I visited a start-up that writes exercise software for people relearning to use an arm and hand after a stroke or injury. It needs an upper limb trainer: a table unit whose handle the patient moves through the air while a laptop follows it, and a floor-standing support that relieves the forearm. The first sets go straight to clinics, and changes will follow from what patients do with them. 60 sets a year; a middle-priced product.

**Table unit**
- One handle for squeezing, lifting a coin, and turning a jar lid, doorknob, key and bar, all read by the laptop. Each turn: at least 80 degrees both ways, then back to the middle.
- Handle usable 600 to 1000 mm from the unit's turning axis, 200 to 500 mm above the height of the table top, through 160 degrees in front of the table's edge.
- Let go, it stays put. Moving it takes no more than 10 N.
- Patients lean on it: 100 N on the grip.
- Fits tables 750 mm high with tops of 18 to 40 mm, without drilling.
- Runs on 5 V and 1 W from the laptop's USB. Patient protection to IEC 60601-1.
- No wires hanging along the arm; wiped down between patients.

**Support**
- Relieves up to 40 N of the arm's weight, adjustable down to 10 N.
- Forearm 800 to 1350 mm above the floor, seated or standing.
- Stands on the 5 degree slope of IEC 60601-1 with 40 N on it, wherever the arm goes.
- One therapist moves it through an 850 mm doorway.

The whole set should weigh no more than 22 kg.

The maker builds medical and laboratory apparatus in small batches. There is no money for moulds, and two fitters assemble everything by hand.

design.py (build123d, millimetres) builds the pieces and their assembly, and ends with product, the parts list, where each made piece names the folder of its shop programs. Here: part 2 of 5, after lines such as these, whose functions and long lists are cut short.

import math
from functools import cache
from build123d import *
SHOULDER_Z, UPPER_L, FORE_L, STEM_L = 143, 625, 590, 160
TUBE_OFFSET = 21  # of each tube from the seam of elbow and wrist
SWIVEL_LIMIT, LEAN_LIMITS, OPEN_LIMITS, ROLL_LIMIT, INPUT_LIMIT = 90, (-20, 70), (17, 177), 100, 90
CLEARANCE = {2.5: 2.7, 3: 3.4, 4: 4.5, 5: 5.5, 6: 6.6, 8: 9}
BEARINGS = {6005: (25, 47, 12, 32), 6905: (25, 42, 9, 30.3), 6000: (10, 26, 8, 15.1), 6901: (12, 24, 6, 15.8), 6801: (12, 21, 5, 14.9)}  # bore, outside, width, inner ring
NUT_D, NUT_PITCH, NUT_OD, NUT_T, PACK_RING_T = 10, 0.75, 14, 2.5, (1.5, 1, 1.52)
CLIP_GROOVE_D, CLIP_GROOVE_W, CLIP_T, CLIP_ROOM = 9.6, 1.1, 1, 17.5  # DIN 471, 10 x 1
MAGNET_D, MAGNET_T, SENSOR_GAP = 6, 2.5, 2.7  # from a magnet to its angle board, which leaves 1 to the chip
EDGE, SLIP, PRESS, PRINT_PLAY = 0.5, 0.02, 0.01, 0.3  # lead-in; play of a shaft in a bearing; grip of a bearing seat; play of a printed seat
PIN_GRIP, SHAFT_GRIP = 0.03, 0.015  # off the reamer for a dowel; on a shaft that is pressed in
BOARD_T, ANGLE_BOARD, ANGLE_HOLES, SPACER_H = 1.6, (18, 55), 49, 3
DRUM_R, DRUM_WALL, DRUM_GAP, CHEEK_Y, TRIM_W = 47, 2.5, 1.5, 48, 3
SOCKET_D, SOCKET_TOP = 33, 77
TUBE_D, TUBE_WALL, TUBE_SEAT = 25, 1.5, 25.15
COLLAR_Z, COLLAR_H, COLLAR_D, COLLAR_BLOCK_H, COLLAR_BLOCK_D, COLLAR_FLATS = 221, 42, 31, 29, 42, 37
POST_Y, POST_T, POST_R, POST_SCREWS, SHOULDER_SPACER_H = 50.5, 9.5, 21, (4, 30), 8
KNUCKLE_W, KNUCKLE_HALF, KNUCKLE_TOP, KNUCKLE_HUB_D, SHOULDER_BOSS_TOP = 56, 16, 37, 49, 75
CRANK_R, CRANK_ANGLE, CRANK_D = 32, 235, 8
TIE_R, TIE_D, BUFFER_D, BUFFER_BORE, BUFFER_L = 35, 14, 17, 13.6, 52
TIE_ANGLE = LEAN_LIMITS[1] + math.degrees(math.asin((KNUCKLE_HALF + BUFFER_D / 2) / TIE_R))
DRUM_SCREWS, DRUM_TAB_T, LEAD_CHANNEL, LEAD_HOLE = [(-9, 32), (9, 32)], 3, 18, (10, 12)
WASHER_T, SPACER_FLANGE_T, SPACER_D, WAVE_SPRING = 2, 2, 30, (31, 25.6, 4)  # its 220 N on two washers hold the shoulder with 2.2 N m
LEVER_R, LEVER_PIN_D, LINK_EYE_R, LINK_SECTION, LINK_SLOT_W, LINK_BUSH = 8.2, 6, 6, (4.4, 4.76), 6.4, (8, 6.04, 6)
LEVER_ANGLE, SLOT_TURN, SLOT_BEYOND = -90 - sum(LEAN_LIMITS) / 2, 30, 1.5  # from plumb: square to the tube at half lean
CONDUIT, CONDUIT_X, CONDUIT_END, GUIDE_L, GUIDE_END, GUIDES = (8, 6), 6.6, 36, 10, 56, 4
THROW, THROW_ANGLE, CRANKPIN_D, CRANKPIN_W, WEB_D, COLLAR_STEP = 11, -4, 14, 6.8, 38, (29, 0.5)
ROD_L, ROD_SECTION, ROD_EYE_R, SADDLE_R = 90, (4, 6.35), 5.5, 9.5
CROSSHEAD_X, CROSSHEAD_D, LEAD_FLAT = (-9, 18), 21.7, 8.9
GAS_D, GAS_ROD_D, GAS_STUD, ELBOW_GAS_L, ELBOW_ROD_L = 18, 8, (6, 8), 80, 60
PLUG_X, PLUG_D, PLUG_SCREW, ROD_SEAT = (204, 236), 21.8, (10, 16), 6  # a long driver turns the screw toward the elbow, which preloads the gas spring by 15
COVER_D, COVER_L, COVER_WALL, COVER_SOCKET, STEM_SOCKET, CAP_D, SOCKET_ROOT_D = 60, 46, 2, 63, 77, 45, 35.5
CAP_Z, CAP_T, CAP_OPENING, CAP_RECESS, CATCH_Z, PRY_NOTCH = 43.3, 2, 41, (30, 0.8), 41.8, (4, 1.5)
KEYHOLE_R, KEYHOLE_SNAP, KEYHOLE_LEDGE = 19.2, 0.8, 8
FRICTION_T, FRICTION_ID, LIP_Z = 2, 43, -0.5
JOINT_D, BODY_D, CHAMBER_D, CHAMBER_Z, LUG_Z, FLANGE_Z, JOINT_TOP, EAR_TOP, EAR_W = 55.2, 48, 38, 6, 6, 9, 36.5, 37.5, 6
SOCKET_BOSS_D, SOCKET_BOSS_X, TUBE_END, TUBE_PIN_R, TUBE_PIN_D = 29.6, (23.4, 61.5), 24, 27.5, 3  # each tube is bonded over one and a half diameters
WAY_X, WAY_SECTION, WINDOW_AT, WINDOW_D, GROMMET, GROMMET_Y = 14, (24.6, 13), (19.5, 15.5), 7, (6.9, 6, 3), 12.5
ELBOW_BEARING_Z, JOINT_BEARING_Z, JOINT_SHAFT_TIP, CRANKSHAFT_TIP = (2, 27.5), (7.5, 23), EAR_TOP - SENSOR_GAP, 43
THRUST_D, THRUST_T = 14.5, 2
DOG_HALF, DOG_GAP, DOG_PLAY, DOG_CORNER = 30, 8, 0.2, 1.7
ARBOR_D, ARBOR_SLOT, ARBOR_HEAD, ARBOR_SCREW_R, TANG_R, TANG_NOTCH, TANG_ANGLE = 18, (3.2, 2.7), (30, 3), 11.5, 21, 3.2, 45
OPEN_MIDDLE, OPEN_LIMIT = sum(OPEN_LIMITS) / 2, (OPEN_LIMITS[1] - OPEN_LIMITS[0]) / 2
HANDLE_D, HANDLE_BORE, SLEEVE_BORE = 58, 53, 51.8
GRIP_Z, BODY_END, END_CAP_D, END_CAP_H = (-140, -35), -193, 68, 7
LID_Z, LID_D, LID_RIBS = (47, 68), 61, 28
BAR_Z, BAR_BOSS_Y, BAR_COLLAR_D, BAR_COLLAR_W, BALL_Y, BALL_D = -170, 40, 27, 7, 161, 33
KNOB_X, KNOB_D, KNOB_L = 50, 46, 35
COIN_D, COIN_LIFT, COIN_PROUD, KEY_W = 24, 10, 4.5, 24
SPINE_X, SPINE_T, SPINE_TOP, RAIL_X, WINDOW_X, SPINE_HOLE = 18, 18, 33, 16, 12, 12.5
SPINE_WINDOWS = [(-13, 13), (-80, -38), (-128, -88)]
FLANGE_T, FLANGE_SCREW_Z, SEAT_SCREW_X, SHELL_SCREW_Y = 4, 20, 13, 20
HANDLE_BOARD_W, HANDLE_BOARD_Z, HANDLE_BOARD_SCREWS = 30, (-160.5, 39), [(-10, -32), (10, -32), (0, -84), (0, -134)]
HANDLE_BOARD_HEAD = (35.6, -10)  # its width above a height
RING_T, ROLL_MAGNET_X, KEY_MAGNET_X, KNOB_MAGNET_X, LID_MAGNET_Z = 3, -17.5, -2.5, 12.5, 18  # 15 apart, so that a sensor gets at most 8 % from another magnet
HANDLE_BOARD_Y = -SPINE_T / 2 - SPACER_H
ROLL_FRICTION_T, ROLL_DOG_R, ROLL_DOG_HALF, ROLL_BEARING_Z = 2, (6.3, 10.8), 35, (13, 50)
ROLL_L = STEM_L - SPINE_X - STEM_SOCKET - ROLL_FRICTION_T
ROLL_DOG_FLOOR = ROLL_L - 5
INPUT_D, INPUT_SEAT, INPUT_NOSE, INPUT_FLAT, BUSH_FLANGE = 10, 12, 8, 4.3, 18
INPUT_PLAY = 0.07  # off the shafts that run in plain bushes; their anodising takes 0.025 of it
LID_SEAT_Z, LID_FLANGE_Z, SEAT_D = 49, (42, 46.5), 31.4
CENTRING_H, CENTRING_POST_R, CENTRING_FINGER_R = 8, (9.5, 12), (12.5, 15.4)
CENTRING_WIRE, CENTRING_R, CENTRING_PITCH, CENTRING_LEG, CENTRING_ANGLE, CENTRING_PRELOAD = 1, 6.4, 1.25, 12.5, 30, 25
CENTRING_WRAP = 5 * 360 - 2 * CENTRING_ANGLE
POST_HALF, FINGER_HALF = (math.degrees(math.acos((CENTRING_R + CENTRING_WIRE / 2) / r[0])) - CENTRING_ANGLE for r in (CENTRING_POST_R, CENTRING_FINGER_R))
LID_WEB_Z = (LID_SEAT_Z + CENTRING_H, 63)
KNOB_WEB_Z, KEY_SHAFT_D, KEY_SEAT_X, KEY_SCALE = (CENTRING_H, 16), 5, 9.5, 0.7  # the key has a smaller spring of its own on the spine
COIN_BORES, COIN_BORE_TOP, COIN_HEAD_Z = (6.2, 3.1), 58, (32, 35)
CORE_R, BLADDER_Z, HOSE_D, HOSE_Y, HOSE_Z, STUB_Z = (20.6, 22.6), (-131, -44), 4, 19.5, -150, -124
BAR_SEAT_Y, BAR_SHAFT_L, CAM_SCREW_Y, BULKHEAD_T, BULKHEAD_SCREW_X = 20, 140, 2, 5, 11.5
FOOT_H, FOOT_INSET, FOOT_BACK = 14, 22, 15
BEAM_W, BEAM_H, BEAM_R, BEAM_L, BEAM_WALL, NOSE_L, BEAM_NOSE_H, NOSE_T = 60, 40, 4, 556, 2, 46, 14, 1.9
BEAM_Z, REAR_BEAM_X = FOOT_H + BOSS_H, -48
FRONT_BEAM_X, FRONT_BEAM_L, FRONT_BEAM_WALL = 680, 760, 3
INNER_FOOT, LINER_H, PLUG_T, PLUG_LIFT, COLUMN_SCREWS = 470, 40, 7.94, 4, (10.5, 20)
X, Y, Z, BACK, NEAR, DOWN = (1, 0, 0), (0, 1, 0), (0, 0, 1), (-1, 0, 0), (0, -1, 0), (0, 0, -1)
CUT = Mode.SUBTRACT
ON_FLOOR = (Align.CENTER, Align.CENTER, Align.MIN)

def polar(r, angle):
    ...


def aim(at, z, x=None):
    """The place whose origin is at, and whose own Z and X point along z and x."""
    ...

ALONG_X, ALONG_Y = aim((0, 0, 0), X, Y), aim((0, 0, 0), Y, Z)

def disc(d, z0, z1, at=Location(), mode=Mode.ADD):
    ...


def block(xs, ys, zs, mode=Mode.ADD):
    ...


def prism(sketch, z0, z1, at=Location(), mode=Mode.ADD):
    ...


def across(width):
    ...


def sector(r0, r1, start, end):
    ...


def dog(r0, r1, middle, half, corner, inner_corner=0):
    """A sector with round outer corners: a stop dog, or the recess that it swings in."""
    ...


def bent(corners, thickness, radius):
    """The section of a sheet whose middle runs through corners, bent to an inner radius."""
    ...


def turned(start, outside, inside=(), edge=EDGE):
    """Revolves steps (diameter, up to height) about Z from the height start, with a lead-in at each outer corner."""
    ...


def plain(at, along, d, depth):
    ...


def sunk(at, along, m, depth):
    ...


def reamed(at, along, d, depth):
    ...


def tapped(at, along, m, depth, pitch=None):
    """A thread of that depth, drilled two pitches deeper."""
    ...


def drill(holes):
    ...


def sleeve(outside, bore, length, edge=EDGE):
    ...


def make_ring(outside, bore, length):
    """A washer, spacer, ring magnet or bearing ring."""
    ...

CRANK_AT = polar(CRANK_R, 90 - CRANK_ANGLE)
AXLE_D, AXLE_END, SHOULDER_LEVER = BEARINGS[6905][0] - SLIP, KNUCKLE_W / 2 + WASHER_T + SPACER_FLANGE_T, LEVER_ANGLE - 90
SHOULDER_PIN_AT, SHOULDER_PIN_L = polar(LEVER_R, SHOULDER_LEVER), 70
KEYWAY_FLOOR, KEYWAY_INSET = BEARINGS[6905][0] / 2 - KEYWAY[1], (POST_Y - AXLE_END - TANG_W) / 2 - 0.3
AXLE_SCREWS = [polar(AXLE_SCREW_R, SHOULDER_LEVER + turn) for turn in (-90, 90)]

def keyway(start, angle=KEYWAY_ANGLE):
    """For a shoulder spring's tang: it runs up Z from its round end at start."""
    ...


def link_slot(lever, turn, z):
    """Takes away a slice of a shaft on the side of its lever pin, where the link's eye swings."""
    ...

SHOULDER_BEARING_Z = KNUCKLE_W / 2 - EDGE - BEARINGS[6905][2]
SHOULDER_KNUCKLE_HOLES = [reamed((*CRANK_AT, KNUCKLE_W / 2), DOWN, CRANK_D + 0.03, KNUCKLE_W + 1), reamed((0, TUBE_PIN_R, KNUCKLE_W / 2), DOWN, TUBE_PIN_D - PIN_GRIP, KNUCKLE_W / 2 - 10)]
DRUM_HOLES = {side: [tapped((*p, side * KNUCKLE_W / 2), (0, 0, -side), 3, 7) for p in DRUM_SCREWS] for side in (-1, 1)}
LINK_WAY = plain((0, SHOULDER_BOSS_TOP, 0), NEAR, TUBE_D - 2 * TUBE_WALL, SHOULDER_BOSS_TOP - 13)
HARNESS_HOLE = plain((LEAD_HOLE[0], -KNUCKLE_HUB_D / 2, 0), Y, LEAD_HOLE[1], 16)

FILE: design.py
def make_shoulder_knuckle():
    """The upper tube rises along Y. The buffer on the tie rod meets its flank in front and its toe below."""
    toe = Rot(0, 0, 90 - TIE_ANGLE + LEAN_LIMITS[0]) * Pos(0, -BUFFER_D / 2)
    with BuildPart() as knuckle:
        with BuildSketch() as outline:
            Circle(KNUCKLE_HUB_D / 2)
            Rectangle(2 * KNUCKLE_HALF, KNUCKLE_TOP, align=(Align.CENTER, Align.MIN))
            SlotCenterPoint(Vector(CRANK_AT) / 2, CRANK_AT, CRANK_D + 6)
            with Locations(toe):
                Polygon((0, 0), (0, -12), (27, -12), (TIE_R + 3, -6), (TIE_R + 3, 0), align=None)
            fillet(outline.vertices().filter_by(lambda v: abs(math.hypot(v.X, v.Y) - KNUCKLE_HUB_D / 2) < 0.01 and v.Y), 5)
        extrude(amount=KNUCKLE_W / 2, both=True)
        disc(SOCKET_BOSS_D, KNUCKLE_TOP, SHOULDER_BOSS_TOP, ALONG_Y)
        disc(CHAMBER_D, *across(KNUCKLE_W), mode=CUT)
        for side in (-1, 1):
            disc(BEARINGS[6905][1] - PRESS, side * SHOULDER_BEARING_Z, side * KNUCKLE_W, mode=CUT)
        block((-16, KNUCKLE_TOP), (-KNUCKLE_W, -KNUCKLE_HUB_D / 2), across(LEAD_CHANNEL), CUT)  # the harness lies in it in a loose coil
        disc(TUBE_SEAT, TUBE_END, SHOULDER_BOSS_TOP, ALONG_Y, CUT)
        drill([LINK_WAY, HARNESS_HOLE, *SHOULDER_KNUCKLE_HOLES, *DRUM_HOLES[1], *DRUM_HOLES[-1]])
    return knuckle.part


AXLE_TIP, PILOT_D = POST_Y + POST_T, 6
SHOULDER_SHAFT_HOLES = [tapped((*p, -AXLE_END), Z, 5, 14) for p in AXLE_SCREWS] + [reamed((*SHOULDER_PIN_AT, -AXLE_END), Z, LEVER_PIN_D + SLIP, SHOULDER_PIN_L - AXLE_TIP + AXLE_END + 1)]
PILOT_HOLE = plain((0, 0, AXLE_TIP), DOWN, PILOT_D + 0.2, 5)


def make_shoulder_shaft():
    """It stands still with the turret, and holds the lower end of the link."""
    with BuildPart() as shaft:
        turned(-AXLE_END, [(AXLE_D, AXLE_TIP)])
        link_slot(SHOULDER_LEVER, -SLOT_TURN, 0)
        keyway(AXLE_END + KEYWAY_INSET)
        drill([*SHOULDER_SHAFT_HOLES, PILOT_HOLE])
    return shaft.part


@cache
def make_shoulder_spacer():
    """Its flange presses a washer on the knuckle; a spring's tang passes through its slit and keeps it from turning."""
    face = KNUCKLE_W / 2 + WASHER_T
    with BuildPart() as spacer:
        turned(face - 1.5, [(BEARINGS[6905][1] - 0.2, face), (KNUCKLE_HUB_D, AXLE_END), (SPACER_D, POST_Y)], [(BEARINGS[6905][0] + 0.1, POST_Y)], edge=0.3)
        keyway(AXLE_END + KEYWAY_INSET, 0)
    return spacer.part


@cache
def make_shoulder_washer():
    return sleeve(KNUCKLE_HUB_D, BEARINGS[6905][1] + 0.1, WASHER_T, edge=0)


CRANK_ROD_Z = (-POST_Y - 1, AXLE_TIP + 0.5)
CRANK_ROD_HOLES = [tapped((0, 0, CRANK_ROD_Z[1]), DOWN, 4, 9)]


def make_crank_rod():
    with BuildPart() as rod:
        turned(CRANK_ROD_Z[0], [(CRANK_D, CRANK_ROD_Z[1])])
        drill(CRANK_ROD_HOLES)
    return rod.part


MAGNET_ARM_T, SHOULDER_MAGNET_Z = 3, AXLE_TIP + SHOULDER_SPACER_H - SENSOR_GAP - MAGNET_T


def make_magnet_arm():
    """It turns with the crank rod, and its pilot keeps the magnet on the shaft's axis."""
    foot = CRANK_ROD_Z[1]
    with BuildPart() as arm:
        with BuildSketch(Plane.XY.offset(foot)):
            SlotCenterPoint(Vector(CRANK_AT) / 2, CRANK_AT, 10)
            with Locations(CRANK_AT):
                Circle(CLEARANCE[4] / 2, mode=CUT)
        extrude(amount=MAGNET_ARM_T)
        turned(AXLE_TIP - 4, [(PILOT_D - 0.1, foot), (12, SHOULDER_MAGNET_Z + MAGNET_T)], edge=0.3)
        disc(MAGNET_D + 0.1, SHOULDER_MAGNET_Z, SHOULDER_MAGNET_Z + MAGNET_T, mode=CUT)
    return arm.part


def end_threads(length):
    return [tapped((0, 0, side * length / 2), (0, 0, -side), 5, 13) for side in (1, -1)]


def make_tie_rod():
    with BuildPart() as rod:
        turned(-POST_Y, [(TIE_D, POST_Y)])
        drill(end_threads(2 * POST_Y))
    return rod.part


def make_buffer():
    return sleeve(BUFFER_D, BUFFER_BORE, BUFFER_L, edge=0)


def make_drum_half(side):
    """Seen as the shoulder knuckle is, on its side * Z."""
    inner, face = DRUM_R - DRUM_WALL, side * KNUCKLE_W / 2
    with BuildPart() as drum:
        disc(2 * DRUM_R, side * DRUM_GAP / 2, side * (CHEEK_Y - 0.5))
        disc(2 * inner, *across(2 * CHEEK_Y), mode=CUT)
        with BuildSketch(Plane.XY.offset(face)):
            add(sector(KNUCKLE_HUB_D / 2 + 1.5, inner + 1, 62, 118))
        extrude(amount=side * DRUM_TAB_T, dir=Z)
        for hole in DRUM_HOLES[side]:
            drill([sunk((*hole["at"][:2], face + side * DRUM_TAB_T), hole["along"], 3, DRUM_TAB_T)])
        disc(SOCKET_D + PRINT_PLAY, 20, 2 * DRUM_R, ALONG_Y, CUT)
        prism(sector(inner - 2, DRUM_R + 2, -108, -22), *across(LEAD_CHANNEL), mode=CUT)  # the harness enters below the valley
    return drum.part


def make_drum_socket():
    with BuildPart() as socket:
        turned(KNUCKLE_TOP, [(SOCKET_D, SOCKET_TOP)], [(SOCKET_BOSS_D + PRINT_PLAY, SHOULDER_BOSS_TOP + PRINT_PLAY), (TUBE_D + PRINT_PLAY, SOCKET_TOP)], edge=0)
        fillet(socket.edges().filter_by(GeomType.CIRCLE).group_by(Axis.Z)[-1].sort_by(SortBy.RADIUS)[-1], 1.2)
    return socket.part


def pin_notch(end, inward):
    """In a tube's end, for the pin that clocks it in its socket."""
    with BuildSketch(mode=Mode.PRIVATE) as notch:
        SlotCenterPoint((end, 0), (end + inward * (TUBE_PIN_R - TUBE_END + 0.2), 0), TUBE_PIN_D + 0.2)
    prism(notch.sketch, 0, TUBE_D, ALONG_Y, CUT)


UPPER_TUBE_Z, FORE_TUBE_Z = (TUBE_END, UPPER_L - TUBE_END), (TUBE_END, FORE_L - TUBE_END)


def make_tube(span, notched=False):
    with BuildPart() as tube:
        disc(TUBE_D, *span)
        disc(TUBE_D - 2 * TUBE_WALL, *span, mode=CUT)
        if notched:
            pin_notch(span[0], 1)
            pin_notch(span[1], -1)
    return tube.part


LINK_HOLES = [reamed((0, y, LINK_SECTION[1] / 2), DOWN, LINK_BUSH[0], LINK_SECTION[1] + 1) for y in (0, UPPER_L)]


def make_balance_link():
    """It runs up Y from the shoulder to the elbow."""
    width, thickness = LINK_SECTION
    eyes = (0, 0), (0, UPPER_L)
    with BuildPart() as link:
        with BuildSketch() as outline:
            Rectangle(width, UPPER_L, align=(Align.CENTER, Align.MIN))
            with Locations(*eyes):
                Circle(LINK_EYE_R)
            fillet(outline.vertices().filter_by(lambda v: abs(abs(v.X) - width / 2) < 0.01), 6)
        extrude(amount=thickness / 2, both=True)
        drill(LINK_HOLES)
    return link.part


def make_conduit():
    """The harness runs in it, clear of the link, and its plug passes through."""
    return sleeve(*CONDUIT, UPPER_L - 2 * CONDUIT_END, edge=0)


@cache
def make_link_guide():
    """It holds the conduit, and keeps the link from rattling or buckling."""
    with BuildPart() as guide:
        with BuildSketch():
            Circle(TUBE_D / 2 - TUBE_WALL - 0.15)
            with Locations((-1, 0)):
                Rectangle(TUBE_D, LINK_SECTION[1] + 0.6, align=(Align.MAX, Align.CENTER), mode=CUT)
            with Locations((CONDUIT_X, 0)):
                Circle(CONDUIT[0] / 2 + 0.1, mode=CUT)
                Rectangle(TUBE_D, CONDUIT[0] / 2, align=(Align.MIN, Align.CENTER), mode=CUT)
        extrude(amount=GUIDE_L / 2, both=True)
    return guide.part


COLLAR_HOLES = [plain((*polar(COLLAR_FLATS / 2, a), 0), (*polar(-1, a), 0), 6, 7) for a in (180, 270)]


def make_collar():
    with BuildPart() as collar:
        disc(COLLAR_BLOCK_D, *across(COLLAR_BLOCK_H))
        fillet(collar.edges().filter_by(GeomType.CIRCLE), 3.5)
        block(across(COLLAR_FLATS), across(COLLAR_FLATS), across(COLLAR_H), Mode.INTERSECT)
        disc(COLLAR_D, *across(COLLAR_H))
        disc(TUBE_D + PRINT_PLAY, *across(COLLAR_H), mode=CUT)
        for hole in COLLAR_HOLES:
            add(aim(hole["at"], hole["along"]) * make_ring(18, 12, 2), mode=CUT)
        drill(COLLAR_HOLES)
    return collar.part


# ================================================================ Elbow and wrist: Z away from the seam, X along the tube
TUBE_AXIS = Pos(0, 0, TUBE_OFFSET) * ALONG_X
TUBE_PIN_Z = TUBE_OFFSET + SOCKET_BOSS_D / 2 - 6.2
KNUCKLE_HOLES = [reamed((TUBE_PIN_R, 0, TUBE_OFFSET + SOCKET_BOSS_D / 2), DOWN, TUBE_PIN_D - PIN_GRIP, 5), plain((WINDOW_AT[0], BODY_D / 2, WINDOW_AT[1]), NEAR, WINDOW_D, BODY_D / 2 - 5)]
EAR_HOLES = [tapped((0, y, EAR_TOP), DOWN, 2.5, 6) for y in across(ANGLE_HOLES)]
ARBOR_SCREW_HOLES = [tapped((x, 0, JOINT_TOP), DOWN, 3, 6) for x in across(2 * ARBOR_SCREW_R)]
DOG_ANGLE = OPEN_MIDDLE - 180
PRONGS = [(DOG_ANGLE + side * (DOG_HALF + DOG_GAP) / 2, (DOG_HALF - DOG_GAP) / 2) for side in (-1, 1)]


def knuckle_plan(d, ears=False, tail=0):
    """A round body with the neck toward the tube, the ribs that carry a board, and the tail that steadies the cover."""
    with BuildSketch(mode=Mode.PRIVATE) as plan:
        Circle(d / 2)
        Rectangle(BODY_D, SOCKET_BOSS_D, align=(Align.MIN, Align.CENTER))
        if ears:
            Rectangle(EAR_W, ANGLE_HOLES + EAR_W)
        if tail:
            SlotCenterPoint((0, 0), ((tail - BODY_D) / 2, 0), tail)
        fillet(plan.vertices().filter_by(lambda v: abs(v.Y) > 1 and (abs(math.hypot(v.X, v.Y) - d / 2) < 0.01 or abs(v.X - EAR_W / 2) + abs(abs(v.Y) - SOCKET_BOSS_D / 2) < 0.01)), 4.1)
    return plan.sketch


def knuckle_rim(*lugs):
    """The body beside the seam, with lugs given by their middle and half angle."""
    with BuildSketch(mode=Mode.PRIVATE) as rim:
        Circle(BODY_D / 2)
        for middle, half in lugs:
            add(dog(1, JOINT_D / 2, middle, half, EDGE))
        fillet(rim.vertices().filter_by(lambda v: abs(math.hypot(v.X, v.Y) - BODY_D / 2) < 0.01 and v.Y), DOG_CORNER)
    prism(rim.sketch, FRICTION_T / 2, LUG_Z)


def dog_rim():
    """Its two prongs reach across the seam, and the lead passes between them."""
    knuckle_rim(*PRONGS)
    for middle, half in PRONGS:
        prism(dog(BODY_D / 2 + DOG_PLAY, JOINT_D / 2, middle, half, EDGE, DOG_CORNER), DOG_PLAY - LUG_Z, FRICTION_T / 2)


def stop_rim():
    """The ends of its lug stop the dog, and its lip centres the friction ring."""
    knuckle_rim((0, 180 - OPEN_LIMIT - DOG_HALF))
    disc(FRICTION_ID - 0.4, LIP_Z, FRICTION_T / 2)
    for y in across(ANGLE_HOLES):
        disc(EAR_W - 0.5, LUG_Z, EAR_TOP, Pos(0, y))


def tube_socket():
    """The boss with the tube's seat, the way through its floor, and the window where the lead comes out."""
    block((SOCKET_BOSS_X[0], COVER_D), across(COVER_D), across(2 * COVER_L), CUT)
    disc(SOCKET_BOSS_D, *SOCKET_BOSS_X, TUBE_AXIS)
    disc(TUBE_SEAT, TUBE_END, COVER_SOCKET, TUBE_AXIS, CUT)
    with BuildSketch(mode=Mode.PRIVATE) as way:
        SlotOverall(*WAY_SECTION)
    prism(way.sketch, WAY_X, TUBE_END, TUBE_AXIS, CUT)
    drill(KNUCKLE_HOLES)


def make_upper_knuckle():
    _, seat, width, _ = BEARINGS[6905]
    with BuildPart() as knuckle:
        dog_rim()
        prism(knuckle_plan(BODY_D), LUG_Z, JOINT_TOP)
        tube_socket()
        disc(CHAMBER_D, 0, JOINT_TOP, mode=CUT)
        disc(seat - PRESS, 0, ELBOW_BEARING_Z[0] + width, mode=CUT)
        disc(seat - PRESS, ELBOW_BEARING_Z[1], JOINT_TOP, mode=CUT)
    return knuckle.part


def make_fore_knuckle():
    with BuildPart() as knuckle:
        stop_rim()
        prism(knuckle_plan(BODY_D, ears=True), LUG_Z, JOINT_TOP)
        tube_socket()
        disc(CHAMBER_D, LIP_Z, JOINT_TOP, mode=CUT)
        disc(BEARINGS[6905][1] - PRESS, ELBOW_BEARING_Z[0], JOINT_TOP, mode=CUT)
        drill(EAR_HOLES)
    return knuckle.part


CRANKSHAFT_D, CRANKSHAFT_SHOULDER, CRANKPIN_AT = BEARINGS[6905][0] - SLIP, JOINT_TOP - 0.3, polar(THROW, THROW_ANGLE)
ELBOW_PIN_AT, ELBOW_PIN_L, CHIP_ROOM = polar(LEVER_R, LEVER_ANGLE), 24, 16
CRANKSHAFT_HOLES = [reamed((*ELBOW_PIN_AT, CRANKSHAFT_SHOULDER), DOWN, LEVER_PIN_D + SLIP, ELBOW_PIN_L + 0.5)]


def make_crankshaft():
    """X points plumb down. The link holds its upper half, and the push rod bears on the crankpin in its lower half."""
    collar, step = COLLAR_STEP
    outer, inner = -ELBOW_BEARING_Z[1], -ELBOW_BEARING_Z[0] - BEARINGS[6905][2]
    pin = [z - TUBE_OFFSET for z in across(CRANKPIN_W)]
    with BuildPart() as shaft:
        turned(-JOINT_TOP, [(CRANKSHAFT_D, outer), (collar, outer + step), (WEB_D, inner - step), (collar, inner), (CRANKSHAFT_D, CRANKSHAFT_SHOULDER), (NUT_D, CRANKSHAFT_TIP)])
        disc(2 * WEB_D, *pin, mode=CUT)
        disc(CRANKPIN_D, *pin, Pos(CRANKPIN_AT))
        link_slot(LEVER_ANGLE, SLOT_TURN, TUBE_OFFSET)
        disc(CHIP_ROOM, -JOINT_TOP, -JOINT_SHAFT_TIP, mode=CUT)
        disc(MAGNET_D + 0.1, -JOINT_SHAFT_TIP, MAGNET_T - JOINT_SHAFT_TIP, mode=CUT)
        drill(CRANKSHAFT_HOLES)
    return shaft.part


PUSH_ROD_HOLES = [reamed((ROD_L, 0, ROD_SECTION[1] / 2), DOWN, LEVER_PIN_D + 0.03, ROD_SECTION[1] + 1)]


def make_push_rod():
    """The gas spring always presses its greased saddle on the crankpin."""
    width, thickness = ROD_SECTION
    with BuildPart() as rod:
        with BuildSketch() as outline:
            Rectangle(ROD_L, width, align=(Align.MIN, Align.CENTER))
            add(sector(1, SADDLE_R, -90, 90))
            with Locations((ROD_L, 0)):
                Circle(ROD_EYE_R)
            fillet(outline.vertices().filter_by(lambda v: v.X > 1 and abs(abs(v.Y) - width / 2) < 0.01), 6)
            Circle(CRANKPIN_D / 2 + 0.03, mode=CUT)
        extrude(amount=thickness / 2, both=True)
        drill(PUSH_ROD_HOLES)
    return rod.part


def lead_flat(span):
    """The lead to the wrist passes it."""
    block(across(TUBE_D), (-TUBE_D, -LEAD_FLAT), span, CUT)


CROSSHEAD_HOLES = [tapped((0, 0, CROSSHEAD_X[1]), DOWN, GAS_STUD[0], CROSSHEAD_X[1] - ROD_EYE_R + 1), reamed((0, -LEAD_FLAT, 0), Y, LEVER_PIN_D - PIN_GRIP, CROSSHEAD_D)]


def make_crosshead():
    """It slides along Z in the forearm tube."""
    with BuildPart() as head:
        turned(CROSSHEAD_X[0], [(CROSSHEAD_D, CROSSHEAD_X[1])], edge=1)
        lead_flat(CROSSHEAD_X)
        block(across(TUBE_D), across(ROD_SECTION[1] + 0.3), (CROSSHEAD_X[0], ROD_EYE_R + 0.5), CUT)
        drill(CROSSHEAD_HOLES)
    return head.part


SPRING_PLUG_HOLES = [tapped((0, 0, PLUG_X[1]), DOWN, PLUG_SCREW[0], PLUG_X[1] - PLUG_X[0] + 3)]


def make_spring_plug():
    """It is bonded in the forearm tube, and takes the screw on the gas spring's rod."""
    with BuildPart() as plug:
        turned(PLUG_X[0], [(PLUG_D, PLUG_X[1])], edge=1)
        lead_flat(PLUG_X)
        drill(SPRING_PLUG_HOLES)
    return plug.part


def make_shaft_knuckle():
    with BuildPart() as knuckle:
        dog_rim()
        prism(knuckle_plan(BODY_D), LUG_Z, FLANGE_Z)
        prism(knuckle_plan(SOCKET_BOSS_D + 2, tail=EAR_W), FLANGE_Z, JOINT_TOP)
        tube_socket()
        disc(FRICTION_ID, 0, CHAMBER_Z, mode=CUT)
        disc(ARBOR_D + SLIP, 0, JOINT_TOP, mode=CUT)
        drill(ARBOR_SCREW_HOLES)
    return knuckle.part


def make_bearing_knuckle():
    seat = BEARINGS[6901][1]
    with BuildPart() as knuckle:
        stop_rim()
        prism(knuckle_plan(BODY_D, ears=True), LUG_Z, FLANGE_Z)
        prism(knuckle_plan(SOCKET_BOSS_D, ears=True, tail=EAR_W), FLANGE_Z, JOINT_TOP)
        tube_socket()
        disc(CHAMBER_D, LIP_Z, CHAMBER_Z, mode=CUT)
        with BuildSketch(mode=Mode.PRIVATE) as notch:
            SlotCenterPoint(polar(TANG_R - 3, TANG_ANGLE), polar(TANG_R, TANG_ANGLE), TANG_NOTCH)
        prism(notch.sketch, LIP_Z, CHAMBER_Z, mode=CUT)
        disc(seat - 3, 0, JOINT_TOP, mode=CUT)
        disc(seat - PRESS, JOINT_BEARING_Z[0], JOINT_TOP, mode=CUT)
        drill(EAR_HOLES)
    return knuckle.part


JOINT_THREAD_Z, ARBOR_TOP = 0.5 - JOINT_BEARING_Z[1] - BEARINGS[6901][2], JOINT_TOP + ARBOR_HEAD[1]
JOINT_SHAFT_HOLES = [plain((*polar(ARBOR_SCREW_R, a), ARBOR_TOP), DOWN, CLEARANCE[3], ARBOR_HEAD[1] + 0.5) for a in range(0, 360, 60)]
JOINT_SHAFT_BORE = plain((0, 0, ARBOR_TOP), DOWN, 12, ARBOR_TOP - 10)


def make_joint_shaft():
    """Seen as the shaft knuckle is. In the closed joint a pin spanner on its head winds the spring, and two screws lock it."""
    width, depth = ARBOR_SLOT
    with BuildPart() as shaft:
        turned(-JOINT_SHAFT_TIP, [(NUT_D, JOINT_THREAD_Z), (BEARINGS[6901][0] - SLIP, -CHAMBER_Z), (ARBOR_D - SLIP, JOINT_TOP), (ARBOR_HEAD[0], ARBOR_TOP)])
        disc(MAGNET_D + 0.1, -JOINT_SHAFT_TIP, MAGNET_T - JOINT_SHAFT_TIP, mode=CUT)
        with BuildSketch(mode=Mode.PRIVATE) as slot:
            SlotCenterToCenter(2 * CHAMBER_Z, width, rotation=90)
        prism(slot.sketch, ARBOR_D / 2 - depth, ARBOR_D, ALONG_X, CUT)
        drill([JOINT_SHAFT_BORE, *JOINT_SHAFT_HOLES])
    return shaft.part


def make_joint_spacer():
    _, seat, width, _ = BEARINGS[6901]
    return sleeve(seat - 0.1, seat - 3, JOINT_BEARING_Z[1] - JOINT_BEARING_Z[0] - width, edge=0.3)


@cache
def make_thrust_ring():
    return sleeve(THRUST_D, NUT_D + 0.1, THRUST_T, edge=0)


def make_pack_ring(outside, thickness):
    return sleeve(outside, NUT_D + 0.1, thickness, edge=0)


@cache
def make_friction_ring():
    """The dog passes through its window and turns it."""
    with BuildPart() as ring:
        with BuildSketch():
            Circle(COVER_D / 2 - 0.2)
            Circle(FRICTION_ID / 2, mode=CUT)
            add(sector(BODY_D / 2, JOINT_D / 2 + DOG_PLAY, DOG_ANGLE - DOG_HALF - 0.5, DOG_ANGLE + DOG_HALF + 0.5), mode=CUT)
        extrude(amount=FRICTION_T)
    return ring.part


COVER_FOOT = FRICTION_T / 2 + PRINT_PLAY


def keyhole(play):
    """The opening by which a cover snaps over its socket, seen along the tube. Its lips ride over the round top and catch under two ledges; a blade in the seam spreads them again."""
    with BuildSketch(mode=Mode.PRIVATE) as opening:
        Circle(KEYHOLE_R + play)
        Rectangle(2 * (KEYHOLE_R + play), KEYHOLE_LEDGE + play, align=(Align.CENTER, Align.MAX))
        Rectangle(2 * (KEYHOLE_R + play - KEYHOLE_SNAP), TUBE_OFFSET, align=(Align.CENTER, Align.MAX))
    return opening.sketch


@cache
def make_joint_cover():
    bore = COVER_D - 2 * COVER_WALL
    with BuildPart() as cover:
        disc(COVER_D, COVER_FOOT, COVER_L)
        fillet(cover.edges().sort_by(Axis.Z)[-1], 4)
        disc(bore, 0, CATCH_Z, mode=CUT)
        block((-bore / 2 - 1, -BODY_D / 2 - DOG_PLAY), across(3), (JOINT_TOP - 6, CATCH_Z))  # it stands against the knuckle's back
        disc(CAP_OPENING, 0, COVER_L, mode=CUT)
        disc(CAP_D + 2 * PRINT_PLAY, CAP_Z, COVER_L, mode=CUT)
        disc(3.6, CATCH_Z, CAP_Z, Pos(-CAP_OPENING / 2, 0), CUT)  # clocks the cap
        block((0, CAP_D / 2 + PRY_NOTCH[1]), across(PRY_NOTCH[0]), (CAP_Z - 0.8, COVER_L), CUT)  # a blade gets under the cap here
        prism(keyhole(0.05), 0, COVER_D, TUBE_AXIS, CUT)
    return cover.part


@cache
def make_joint_socket(length):
    """It is bonded on a knuckle's boss, and its foot fills the cover's keyhole."""
    with BuildPart() as socket:
        with Locations(TUBE_AXIS):
            Cone(SOCKET_ROOT_D / 2, SOCKET_D / 2, length, align=ON_FLOOR)
        fillet(socket.faces().sort_by(Axis.X)[-1].edges(), 1.2)
        disc(COVER_D, COVER_FOOT - 5, COVER_L, Rot(0, 0, 180))
        fillet(socket.edges().filter_by(lambda e: e.geom_type not in (GeomType.LINE, GeomType.CIRCLE)), 1.5)
        prism(keyhole(-0.05), 0, length, TUBE_AXIS, Mode.INTERSECT)
        disc(COVER_D - 2 * COVER_WALL, -COVER_L, COVER_L, mode=CUT)
        disc(2 * COVER_D, -COVER_L, COVER_FOOT, mode=CUT)
        disc(SOCKET_BOSS_D + PRINT_PLAY, 0, SOCKET_BOSS_X[1], TUBE_AXIS, CUT)
        disc(TUBE_D + PRINT_PLAY, 0, length, TUBE_AXIS, CUT)
    return socket.part


@cache
def make_joint_cap():
    """Two spring arms run round the opening; their barbs catch under the cover's lip, and their sloping backs let a blade prise it off."""
    r, low = CAP_OPENING / 2, CATCH_Z - 2.2
    with BuildPart() as cap:
        disc(CAP_D, CAP_Z, CAP_Z + CAP_T)
        fillet(cap.edges().sort_by(Axis.Z)[-1], 0.6)
        disc(CAP_RECESS[0], CAP_Z, CAP_Z + CAP_RECESS[1], mode=CUT)
        disc(3, CATCH_Z, CAP_Z, Pos(-r, 0))
        for middle in (90, 270):
            prism(sector(r - 4, r - 0.2, middle - 40, middle - 12), low, CAP_Z)
            prism(sector(r - 4, r - 0.2, middle - 40, middle + 46), low, CAP_Z - 0.5)
            with BuildSketch(Plane.XZ.rotated((0, 0, middle + 30))):
                Polygon((r - 0.5, low), (r - 0.2, low), (r + 0.5, CATCH_Z - 0.7), (r + 0.5, CATCH_Z - 0.4), (r - 0.5, CATCH_Z + 0.2), align=None)
            revolve(axis=Axis.Z, revolution_arc=16)
    return cap.part


# ================================================================ Stem and handle
ROLL_FACE = STEM_L - SPINE_X  # from the wrist axis to the spine
STEM_TIP, STEM_BORE, STEM_WAY, ROLL_SHAFT_HEAD = STEM_L + ROLL_MAGNET_X + RING_T, 18, 6.2, STEM_SOCKET - 15
ROLL_THREAD_Z = (ROLL_FACE - ROLL_BEARING_Z[0] - 0.5, ROLL_FACE - 4)
ROLL_SHAFT_WAY = plain((0, 0, ROLL_SHAFT_HEAD - 2), Z, 7, 53)


def make_stem():
    """Z runs from the wrist axis to the handle. Its dog keys the roll washer and stops the roll housing."""
    top = ROLL_FACE - ROLL_DOG_FLOOR - DOG_PLAY
    with BuildPart() as stem:
        turned(TUBE_END, [(TUBE_D, STEM_SOCKET), (2 * ROLL_DOG_R[1] + 1, top)], [(STEM_BORE, ROLL_SHAFT_HEAD), (BEARINGS[6801][0] - 0.02, STEM_SOCKET), (2 * ROLL_DOG_R[0], top)])
        with BuildSketch(Plane.XY.offset(STEM_SOCKET)):
            Circle(TUBE_D)
            add(dog(1, ROLL_DOG_R[1], 0, ROLL_DOG_HALF, DOG_CORNER + DOG_PLAY), mode=CUT)
        extrude(amount=top, mode=CUT)
        pin_notch(TUBE_END, 1)
    return stem.part


def make_roll_shaft():
    """It is pressed into the stem up to its head. The harness and its plug pass through its bore, and a flat turns the pack ring."""
    bore = BEARINGS[6801][0]
    with BuildPart() as shaft:
        turned(ROLL_SHAFT_HEAD - 2, [(16, ROLL_SHAFT_HEAD), (bore + SHAFT_GRIP, STEM_SOCKET), (bore - SLIP, ROLL_THREAD_Z[0]), (NUT_D, ROLL_THREAD_Z[1]), (INPUT_NOSE - 0.05, STEM_TIP)], [(STEM_WAY, STEM_TIP)])
        block((INPUT_FLAT, NUT_D), across(NUT_D), ROLL_THREAD_Z, CUT)
        drill([ROLL_SHAFT_WAY])
    return shaft.part


def spine_flange():
    with BuildSketch(mode=Mode.PRIVATE) as flange:
        SlotOverall(2 * FLANGE_SCREW_Z + 10, TUBE_D + 1)
    return flange.sketch


FLANGE_HOLES = [plain((x, 0, 0), Z, CLEARANCE[4], FLANGE_T + 1) for x in across(2 * FLANGE_SCREW_Z)]


def make_roll_housing():
    """Z runs from the spine to the wrist, X to the lid."""
    _, seat, width, _ = BEARINGS[6801]
    floor = ROLL_BEARING_Z[1] + width
    with BuildPart() as housing:
        turned(0, [(2 * FLANGE_SCREW_Z + 10, FLANGE_T), (TUBE_D, ROLL_L)], [(seat - PRESS, floor), (seat - 3, floor + 1), (12.4, ROLL_L)], edge=0.3)
        prism(spine_flange(), 0, ROLL_L, mode=Mode.INTERSECT)
        prism(dog(1, ROLL_DOG_R[1] + DOG_PLAY, 0, ROLL_LIMIT + ROLL_DOG_HALF, DOG_CORNER), ROLL_DOG_FLOOR, ROLL_L, mode=CUT)
        drill(FLANGE_HOLES)
    return housing.part


def make_roll_spacer():
    _, seat, width, _ = BEARINGS[6801]
    return sleeve(seat - 0.1, seat - 3, ROLL_BEARING_Z[1] - ROLL_BEARING_Z[0] - width, edge=0.3)

def make_roll_washer():
    with BuildPart() as washer:
        with BuildSketch():
            Circle(TUBE_D / 2 - 0.1)
            Circle(6.2, mode=CUT)
            add(dog(1, ROLL_DOG_R[1] + DOG_PLAY, 0, ROLL_DOG_HALF + 1.5, DOG_CORNER), mode=CUT)
        extrude(amount=ROLL_FRICTION_T)
    return washer.part


def make_inner_roll_washer():
    """It takes the discs' force to the bearing's outer ring, past the balls."""
    seat = BEARINGS[6801][1]
    return sleeve(seat - 0.3, seat - 4, ROLL_FRICTION_T, edge=0)


def make_roll_pack_ring():
    with BuildPart() as ring:
        disc(BEARINGS[6801][1] - 0.6, 0, PACK_RING_T[2])
        flat_bore(0, PACK_RING_T[2], NUT_D + 0.1, INPUT_FLAT + 0.05)
    return ring.part


SPINE_FACE_HOLES = [tapped((x, -SPINE_T / 2, z), Y, 2.5, 6) for x, z in HANDLE_BOARD_SCREWS]
SPINE_EDGE_HOLES = ([tapped((side * SPINE_X, 0, z), (-side, 0, 0), 4, 8.5) for side in (-1, 1) for z in across(2 * FLANGE_SCREW_Z)]
                    + [plain((side * SPINE_X, 0, 0), (-side, 0, 0), SPINE_HOLE, 8) for side in (-1, 1)]
                    + [plain((0, 0, SPINE_TOP), DOWN, SPINE_HOLE, SPINE_TOP + 40)]
                    + [tapped((x, 0, SPINE_TOP), DOWN, 3, 7) for x in across(2 * SEAT_SCREW_X)]
                    + [tapped((x, 0, GRIP_Z[0]), Z, 4, 8.5) for x in across(2 * BULKHEAD_SCREW_X)])


def make_spine():
    with BuildPart() as spine:
        with BuildSketch(Plane.XZ):
            step = SPINE_WINDOWS[1][1]
            half = [(RAIL_X, GRIP_Z[0]), (RAIL_X, step - 8), (SPINE_X, step), (SPINE_X, SPINE_TOP)]
            Polygon(*half, *((-x, z) for x, z in half[::-1]), align=None)
            for low, high in SPINE_WINDOWS:
                with Locations((0, (low + high) / 2)):
                    RectangleRounded(2 * WINDOW_X, high - low, 3.5, mode=CUT)
        extrude(amount=SPINE_T / 2, both=True)
        drill(SPINE_FACE_HOLES + SPINE_EDGE_HOLES)
    return spine.part


def make_handle_board():
    """Its Y runs down the handle."""
    with BuildPart() as board:
        with BuildSketch():
            with Locations((0, -sum(HANDLE_BOARD_Z) / 2)):
                Rectangle(HANDLE_BOARD_W, HANDLE_BOARD_Z[1] - HANDLE_BOARD_Z[0])
            with Locations((0, -HANDLE_BOARD_Z[1])):
                Rectangle(HANDLE_BOARD_HEAD[0], HANDLE_BOARD_Z[1] - HANDLE_BOARD_HEAD[1], align=(Align.CENTER, Align.MIN))
            fillet(vertices(), 1.2)
            with Locations(*((x, -z) for x, z in HANDLE_BOARD_SCREWS)):
                Circle(CLEARANCE[2.5] / 2, mode=CUT)
        extrude(amount=BOARD_T)
    return board.part


@cache
def make_handle_shell():
    """One half of the handle's head; its lip goes down into the grip core."""
    foot = GRIP_Z[1]
    with BuildPart() as shell:
        disc(34, *across(HANDLE_D + 9), ALONG_X)
        fillet(shell.edges().filter_by(GeomType.CIRCLE), 2)
        disc(HANDLE_D, foot, LID_FLANGE_Z[1])
        disc(48.6, foot - 4.7, foot)
        disc(HANDLE_BORE, foot + 2, LID_Z[0], mode=CUT)
        disc(44.6, foot - 5, foot + 2, mode=CUT)
        disc(TUBE_D + 0.4, *across(2 * HANDLE_D), ALONG_X, CUT)
        disc(8, LID_FLANGE_Z[0] - 8, LID_FLANGE_Z[0], Pos(0, SHELL_SCREW_Y))
        block(across(4), (SHELL_SCREW_Y, HANDLE_D / 2 - 1), (LID_FLANGE_Z[0] - 8, LID_FLANGE_Z[0]))
        disc(4, LID_FLANGE_Z[0] - 6.5, LID_FLANGE_Z[0], Pos(0, SHELL_SCREW_Y), CUT)
        split(bisect_by=Plane.XZ.offset(-0.05), keep=Keep.BOTTOM)
    return shell.part


def make_grip_core():
    with BuildPart() as core:
        turned(GRIP_Z[0], [(2 * CORE_R[1], BLADDER_Z[1]), (HANDLE_BORE, GRIP_Z[1])], [(2 * CORE_R[0], GRIP_Z[1] - 5), (49, GRIP_Z[1])])
        block(across(HOSE_D + 2), (0, HANDLE_D), (GRIP_Z[0], STUB_Z + 6), CUT)  # for the bladder's stub and hose
    return core.part


def make_grip_sleeve():
    return sleeve(HANDLE_D, SLEEVE_BORE, GRIP_Z[1] - GRIP_Z[0], edge=0)


def centring_seat(at, size=1):
    """The post that the centring spring's legs straddle, and the wall whose two noses stop the finger."""
    stop, post, wall = INPUT_LIMIT + FINGER_HALF, Vector(CENTRING_POST_R) * size, Vector(CENTRING_FINGER_R) * size
    prism(sector(post.X, post.Y, -POST_HALF, POST_HALF), -0.5, CENTRING_H * size - 0.5, at)
    prism(sector(wall.X, wall.Y, stop + 10, 350 - stop), -0.5, CENTRING_H * size - 0.5, at)
    prism(sector(wall.X, wall.Y, stop, 360 - stop), 1.8 * size, (CENTRING_H - 1.8) * size, at)


def centring_finger(at, size=1):
    prism(sector(*(r * size for r in CENTRING_FINGER_R), -FINGER_HALF, FINGER_HALF), 0.5, CENTRING_H * size + 0.5, at)


def bush_seat(z0, z1, at=Location()):
    """A bore for two flanged bushes 10 x 12, their flanges flush with both ends."""
    disc(INPUT_SEAT, z0, z1, at, CUT)
    for z in (z0, z1 - 1):
        disc(BUSH_FLANGE + PRINT_PLAY, z, z + 1, at, CUT)


def flat_bore(z0, z1, d=INPUT_D, flat=INPUT_FLAT):
    with BuildSketch(mode=Mode.PRIVATE) as bore:
        Circle(d / 2 + 0.05)
        with Locations((flat + 0.05, 0)):
            Rectangle(2, d, align=(Align.MIN, Align.CENTER), mode=CUT)
    prism(bore.sketch, z0, z1, mode=CUT)


def centring_coil(size):
    rise = CENTRING_PITCH * CENTRING_WRAP / 360
    return Pos(0, 0, size * (CENTRING_H - rise) / 2) * Rot(0, 0, CENTRING_ANGLE) * Edge.make_helix(size * CENTRING_PITCH, size * rise, size * CENTRING_R)


CENTRING_LEGS = [Vector(polar(1, CENTRING_ANGLE + 90 + end * CENTRING_WRAP)) for end in (0, 1)]
CENTRING_TIPS = [centring_coil(1) @ end + CENTRING_LEGS[end] * side * CENTRING_LEG for end, side in ((0, -1), (1, 1))]


@cache
def make_centring_spring(size=1):
    """Its legs cross and press on both sides of post and finger, so that it winds tighter either way."""
    with BuildPart() as spring:
        coil = centring_coil(size)
        with BuildSketch(Plane(coil @ 0, z_dir=coil % 0)):
            Circle(CENTRING_WIRE * size / 2)
        sweep(path=coil, is_frenet=True)
        for end, tip in enumerate(CENTRING_TIPS):
            disc(CENTRING_WIRE * size, -0.2, CENTRING_LEG * size, aim(coil @ end, tip * size - coil @ end))
    return spring.part


LID_CENTRING, LID_CLIP_Z = Pos(0, 0, LID_SEAT_Z) * Rot(0, 0, 90), LID_WEB_Z[1] - 2.2


def make_lid_seat():
    with BuildPart() as seat:
        block(across(2 * SPINE_X), across(SPINE_T + 2), (SPINE_TOP, LID_FLANGE_Z[0]))
        disc(HANDLE_BORE - PRINT_PLAY, *LID_FLANGE_Z)
        disc(SEAT_D, LID_FLANGE_Z[1], LID_SEAT_Z)
        centring_seat(LID_CENTRING)
        bush_seat(SPINE_TOP, LID_SEAT_Z)
        for x in across(2 * SEAT_SCREW_X):
            disc(CLEARANCE[3], SPINE_TOP, LID_SEAT_Z, Pos(x, 0), CUT)
            disc(6, SPINE_TOP + 6, LID_SEAT_Z, Pos(x, 0), CUT)
        for y in across(2 * SHELL_SCREW_Y):
            disc(CLEARANCE[3], *LID_FLANGE_Z, Pos(0, y), CUT)
    return seat.part


def make_lid():
    with BuildPart() as lid:
        disc(LID_D, *LID_Z)
        fillet(lid.edges().sort_by(Axis.Z)[-1], 3)
        with PolarLocations(LID_D / 2 + 1.4, LID_RIBS):
            Cylinder(2.4, 2 * LID_Z[1], mode=CUT)
        disc(HANDLE_BORE + 1, LID_Z[0], LID_WEB_Z[0], mode=CUT)
        with Locations((0, 0, LID_WEB_Z[1])):  # a dish for the fingers round the coin
            Cone(19, 23, LID_Z[1] - LID_WEB_Z[1], align=ON_FLOOR, mode=CUT)
        centring_finger(LID_CENTRING)
        flat_bore(*LID_WEB_Z)
        disc(CLIP_ROOM, LID_CLIP_Z, LID_Z[1], mode=CUT)
    return lid.part


LID_SHAFT_Z, KNOB_SHAFT_X = LID_MAGNET_Z, (KNOB_MAGNET_X, KNOB_X + KNOB_WEB_Z[1] + CENTRING_H - 0.5)


def input_shaft(start, collar, flat, end, bore):
    """A hollow shaft with a nose for its magnet, a collar behind the bushes, and a flat for what it carries."""
    turned(start, [(INPUT_NOSE - 0.05, collar - 2.5), (INPUT_SEAT, collar), (INPUT_D - INPUT_PLAY, end)], [(bore, end)], edge=0.3)
    block((INPUT_FLAT, INPUT_D), across(INPUT_D), (flat, end), CUT)


def make_lid_shaft():
    with BuildPart() as shaft:
        input_shaft(LID_SHAFT_Z, SPINE_TOP, *LID_WEB_Z, COIN_BORES[1])
        disc(COIN_BORES[0], LID_SHAFT_Z, COIN_BORE_TOP, mode=CUT)
        add(Pos(0, 0, LID_CLIP_Z) * make_ring(INPUT_SEAT, CLIP_GROOVE_D, CLIP_GROOVE_W), mode=CUT)
    return shaft.part


COIN_TOP, COIN_THREAD = LID_Z[1] + COIN_PROUD, 3


def make_coin_rod():
    with BuildPart() as rod:
        turned(COIN_HEAD_Z[0], [(6.1, COIN_HEAD_Z[1]), (4, COIN_BORE_TOP - COIN_LIFT), (COIN_THREAD, COIN_TOP)], edge=0.3)
    return rod.part


COIN_HOLES = [tapped((0, 0, COIN_TOP), DOWN, COIN_THREAD, COIN_TOP - LID_WEB_Z[1] + 1.5)]


def make_coin():
    with BuildPart() as coin:
        turned(LID_WEB_Z[1], [(8, COIN_TOP - 2.5), (COIN_D, COIN_TOP)], edge=0.3)
        drill(COIN_HOLES)
    return coin.part


NECK_L = KNOB_X - SPINE_X


def make_knob_neck():
    """Z runs from the spine to the doorknob, X to the lid."""
    with BuildPart() as neck:
        prism(spine_flange(), 0, FLANGE_T)
        disc(TUBE_D, 0, NECK_L)
        disc(SEAT_D, NECK_L - 3, NECK_L)
        centring_seat(Pos(0, 0, NECK_L))
        bush_seat(0, NECK_L)
        drill(FLANGE_HOLES)
    return neck.part


def make_doorknob():
    """Z runs on from the neck's end. Its spring lies behind the web, and the key in the recess in front."""
    bore, back = SEAT_D / 2 + 0.5, -4
    with BuildPart() as knob:
        with BuildSketch(Plane.XZ):
            with BuildLine():
                skin = ThreePointArc((bore + 1.4, back), (KNOB_D / 2, back + KNOB_L / 2), (bore + 1.4, back + KNOB_L))
                Polyline(skin @ 1, (bore, back + KNOB_L), (bore, KNOB_WEB_Z[1]), (0, KNOB_WEB_Z[1]), (0, KNOB_WEB_Z[0]), (bore, KNOB_WEB_Z[0]), (bore, back), skin @ 0)
            make_face()
        revolve(axis=Axis.Z)
        centring_finger(Location())
        flat_bore(*KNOB_WEB_Z)
    return knob.part


def make_knob_shaft():
    with BuildPart() as shaft:
        input_shaft(KNOB_SHAFT_X[0], SPINE_X, KNOB_X + KNOB_WEB_Z[0], KNOB_SHAFT_X[1], KEY_SHAFT_D + 0.1)
    return shaft.part


KEY_X, KEY_SHAFT_X, KEY_FLAT = KNOB_X + KNOB_WEB_Z[1], (KEY_MAGNET_X, 84), 1.8
KEY_CAM_Z, KEY_SEAT_D = (CENTRING_H * KEY_SCALE, KEY_SEAT_X - KEY_MAGNET_X - RING_T), 2 * CENTRING_FINGER_R[1] * KEY_SCALE + 0.4
KEY_HUB_D, KEY_HUB_Z = 7.4, 0.5  # the cam's hub is the spring's arbor, and takes the key's torque to the stops
KEY_FLATS = [(KEY_SHAFT_X[0], KEY_SEAT_X), (KEY_X + CENTRING_H, KEY_SHAFT_X[1])]


def make_key_shaft():
    with BuildPart() as shaft:
        turned(KEY_SHAFT_X[0], [(KEY_SHAFT_D - INPUT_PLAY, KEY_SHAFT_X[1])], edge=0.3)
        for flat in KEY_FLATS:
            block((KEY_FLAT, KEY_SHAFT_D), across(KEY_SHAFT_D), flat, CUT)
    return shaft.part


def make_key_seat():
    """Z runs from its face toward the stem. It lies in the spine's window, and its tab is bonded on the spine's side."""
    back = KEY_SEAT_X - WINDOW_X
    with BuildPart() as seat:
        turned(back, [(SPINE_T, back + 1), (KEY_SEAT_D, 0)], edge=0)
        block(across(14), (SPINE_T / 2, SPINE_T / 2 + 2), (back - 5, -0.5))
        centring_seat(Location(), KEY_SCALE)
        disc(KEY_SHAFT_D + PRINT_PLAY, back, 0, mode=CUT)
    return seat.part


def make_key_cam():
    with BuildPart() as cam:
        disc(KEY_SEAT_D, *KEY_CAM_Z)
        disc(KEY_HUB_D, KEY_HUB_Z, KEY_CAM_Z[0])
        centring_finger(Location(), KEY_SCALE)
        flat_bore(KEY_HUB_Z, KEY_CAM_Z[1], KEY_SHAFT_D, KEY_FLAT)
    return cam.part


def make_key():
    face = CENTRING_H + 6
    with BuildPart() as key:
        disc(SEAT_D + 0.2, CENTRING_H, face)
        with BuildSketch(Plane.XZ):
            with Locations((0, face + 7)):
                RectangleRounded(KEY_W, 24, 7)
            with Locations((0, face + 13)):
                Circle(2.5, mode=CUT)
        extrude(amount=1.8, both=True)
        disc(9, face, face + 6)
        flat_bore(CENTRING_H, KEY_SHAFT_X[1] - KEY_X, KEY_SHAFT_D, KEY_FLAT)
    return key.part


BAR_AXIS = aim((0, 0, BAR_Z), NEAR, DOWN)
BAR_CENTRING = BAR_AXIS * Pos(0, 0, -BAR_SEAT_Y)
CAP_CATCH_Z, CAP_CATCH_ANGLES = BODY_END + 11, (20, 160, 200, 340)


def make_lower_body():
    floor = GRIP_Z[0] - BULKHEAD_T
    with BuildPart() as body:
        turned(BODY_END, [(HANDLE_D, GRIP_Z[0]), (HANDLE_BORE, BLADDER_Z[0])], edge=0)
        disc(TUBE_D, *across(2 * BAR_BOSS_Y), BAR_AXIS)
        fillet(body.edges().filter_by(lambda e: e.geom_type not in (GeomType.LINE, GeomType.CIRCLE)), 2.5)
        disc(2 * CORE_R[1] + PRINT_PLAY, GRIP_Z[0], BLADDER_Z[0], mode=CUT)
        disc(HANDLE_BORE, BODY_END, floor, mode=CUT)
        disc(HANDLE_BORE + 1.6, CAP_CATCH_Z, CAP_CATCH_Z + 3.5, mode=CUT)
        for side in (-1, 1):
            disc(SEAT_D, side * BAR_SEAT_Y, side * (BAR_SEAT_Y + 3.5), BAR_AXIS)
            disc(TUBE_D - 4, side * BAR_SEAT_Y, side * HANDLE_D / 2, BAR_AXIS)
            disc(CLEARANCE[4], floor, GRIP_Z[0], Pos(side * BULKHEAD_SCREW_X, 0), CUT)
        centring_seat(BAR_CENTRING)
        disc(INPUT_SEAT, *across(2 * BAR_BOSS_Y), BAR_AXIS, CUT)
        block(across(HANDLE_BOARD_W + 1), (HANDLE_BOARD_Y - BOARD_T - 0.5, HANDLE_BOARD_Y + 2.5), (floor, GRIP_Z[0]), CUT)
        block(across(10), (HANDLE_BOARD_Y, CORE_R[1]), (floor, GRIP_Z[0]), CUT)  # passes over the pressure sensor with its hose on
    return body.part


def make_end_cap():
    r = HANDLE_BORE / 2 - 0.2
    with BuildPart() as cap:
        disc(END_CAP_D, BODY_END - END_CAP_H, BODY_END)
        fillet(cap.edges().filter_by(GeomType.CIRCLE), 2.5)
        disc(2 * r - 6, BODY_END - END_CAP_H + 3, BODY_END, mode=CUT)
        for angle in CAP_CATCH_ANGLES:
            with BuildSketch(Plane.XZ.rotated((0, 0, angle - 8))):
                Polygon((r - 1.2, BODY_END), (r, BODY_END), (r, CAP_CATCH_Z - 0.1), (r + 0.7, CAP_CATCH_Z + 0.3), (r + 0.7, CAP_CATCH_Z + 0.7), (r - 0.3, CAP_CATCH_Z + 3), (r - 1.2, CAP_CATCH_Z + 3), align=None)
            revolve(axis=Axis.Z, revolution_arc=16)
    return cap.part


CAM_L, CAM_D = 25, 17
CAM_HOLES = [plain((CAM_D / 2, 0, BAR_SEAT_Y - CAM_SCREW_Y), BACK, 4.2, CAM_D + 1)]


def make_crossbar_cam():
    """Z runs from the centring seat along the crossbar. Its screw passes right through the shaft."""
    with BuildPart() as cam:
        disc(SEAT_D - 0.4, CENTRING_H, CENTRING_H + 3)
        disc(CAM_D, CENTRING_H, CAM_L)
        block((0, CAM_D / 2), across(8), (CENTRING_H, CAM_L))
        centring_finger(Location())
        disc(INPUT_D + 0.2, CENTRING_H, CAM_L, mode=CUT)
        drill(CAM_HOLES)
    return cam.part


BAR_COLLAR_Y, BAR_FLAT_W = BAR_BOSS_Y + 1.2, 5
BAR_SET_Y = BAR_COLLAR_Y + BAR_COLLAR_W / 2
BAR_SHAFT_HOLES = [tapped((INPUT_D / 2, 0, -CAM_SCREW_Y), BACK, 4, INPUT_D + 1.5)]


def make_crossbar_shaft():
    with BuildPart() as shaft:
        turned(-BAR_SHAFT_L / 2, [(INPUT_D - INPUT_PLAY, BAR_SHAFT_L / 2)])
        for z in across(2 * BAR_SET_Y):
            block((INPUT_FLAT, INPUT_D), across(INPUT_D), (z - BAR_FLAT_W / 2, z + BAR_FLAT_W / 2), CUT)
        drill(BAR_SHAFT_HOLES)
    return shaft.part


BAR_GRIP_Y = (BAR_COLLAR_Y + BAR_COLLAR_W, BALL_Y - math.sqrt(BALL_D**2 - TUBE_D**2) / 2)
TUBE_SPIGOT = TUBE_D - 2 * TUBE_WALL - 0.2
BAR_COLLAR_HOLES = [tapped((BAR_COLLAR_D / 2, 0, BAR_SET_Y), BACK, 4, 11)]  # on the side away from the grip


@cache
def make_crossbar_collar():
    with BuildPart() as collar:
        turned(BAR_COLLAR_Y, [(BAR_COLLAR_D, BAR_GRIP_Y[0]), (TUBE_SPIGOT, BAR_SHAFT_L / 2)], [(INPUT_D, BAR_SHAFT_L / 2)])
        drill(BAR_COLLAR_HOLES)
    return collar.part


@cache
def make_ball():
    seat = BAR_GRIP_Y[1] - BALL_Y
    with BuildPart() as ball:
        Sphere(BALL_D / 2)
        split(bisect_by=Plane.XY.offset(seat))
        turned(seat - 14, [(TUBE_SPIGOT, seat)], edge=0)
        Sphere(BALL_D / 2 - 3, arc_size1=-35, mode=CUT)
        disc(TUBE_SPIGOT - 5, seat - 14, 0, mode=CUT)
    return ball.part


# ================================================================ Support: foot and column
NOSE_SLOPE = math.atan2(BEAM_H - BEAM_NOSE_H, NOSE_L)
NOSE_BEND = 2
BEAM_SIZES = [(REAR_BEAM_X, BEAM_L, BEAM_WALL, -FOOT_BACK), (FRONT_BEAM_X, FRONT_BEAM_L, FRONT_BEAM_WALL, 0)]  # place, length, wall, and where the feet stand across it


def box_tube(section, wall, radius):
    with BuildSketch(mode=Mode.PRIVATE) as tube:
        RectangleRounded(*section, radius)
        RectangleRounded(*(size - 2 * wall for size in section), radius - wall, mode=CUT)
    return tube.sketch


def beam_holes(length, wall, foot_x):
    return [plain((foot_x, y, -BEAM_H / 2), Z, 11, wall + 1) for y in across(length - 2 * FOOT_INSET)]


def make_foot_beam():
    with BuildPart() as beam:
        prism(box_tube((BEAM_W, BEAM_H), BEAM_WALL, BEAM_R), *across(BEAM_L), Plane.XZ.location)
        with BuildSketch(Plane.YZ) as side:
            half = [(BEAM_L / 2, -BEAM_H / 2), (BEAM_L / 2, BEAM_NOSE_H - BEAM_H / 2), (BEAM_L / 2 - NOSE_L, BEAM_H / 2)]
            Polygon(*half, *((-y, z) for y, z in half[::-1]), align=None)
            fillet(side.vertices().group_by(Axis.Y)[1], NOSE_BEND)
        extrude(amount=BEAM_W, both=True, mode=Mode.INTERSECT)
        drill(beam_holes(*BEAM_SIZES[0][1:]))
    return beam.part


def make_front_beam():
    """Its ends are mitred at 45 degrees."""
    with BuildPart() as beam:
        prism(box_tube((BEAM_W, BEAM_H), FRONT_BEAM_WALL, BEAM_R), *across(FRONT_BEAM_L), Plane.XZ.location)
        with BuildSketch(Plane.YZ):
            Trapezoid(FRONT_BEAM_L, BEAM_H, 45)
        extrude(amount=BEAM_W, both=True, mode=Mode.INTERSECT)
        drill(beam_holes(*BEAM_SIZES[1][1:]))
    return beam.part


@cache
def make_beam_lid():
    with BuildPart() as lid:
        with BuildSketch():
            RectangleRounded(BEAM_W - 3, BEAM_H * math.sqrt(2) - 3, 3)
        extrude(amount=NOSE_T)
    return lid.part


NOSE_CORNER = Vector(1, math.tan(math.pi / 4 - NOSE_SLOPE / 2)) * NOSE_T / 2
NOSE_SECTION = [(NOSE_T / 2, 1 - BEAM_NOSE_H), NOSE_CORNER, NOSE_CORNER + polar((BEAM_H - BEAM_NOSE_H) / math.sin(NOSE_SLOPE) - 1.5, 180 - math.degrees(NOSE_SLOPE))]


@cache
def make_beam_nose():
    """It closes the beam's sloping end; the origin is the corner that it bends round."""
    with BuildPart() as nose:
        prism(bent(NOSE_SECTION, NOSE_T, NOSE_BEND), *across(BEAM_W - 3), Plane.YZ.location)
    return nose.part


COLUMN_SCREW_PLACES = [(x, y) for x in across(2 * COLUMN_SCREWS[0]) for y in across(2 * COLUMN_SCREWS[1])]
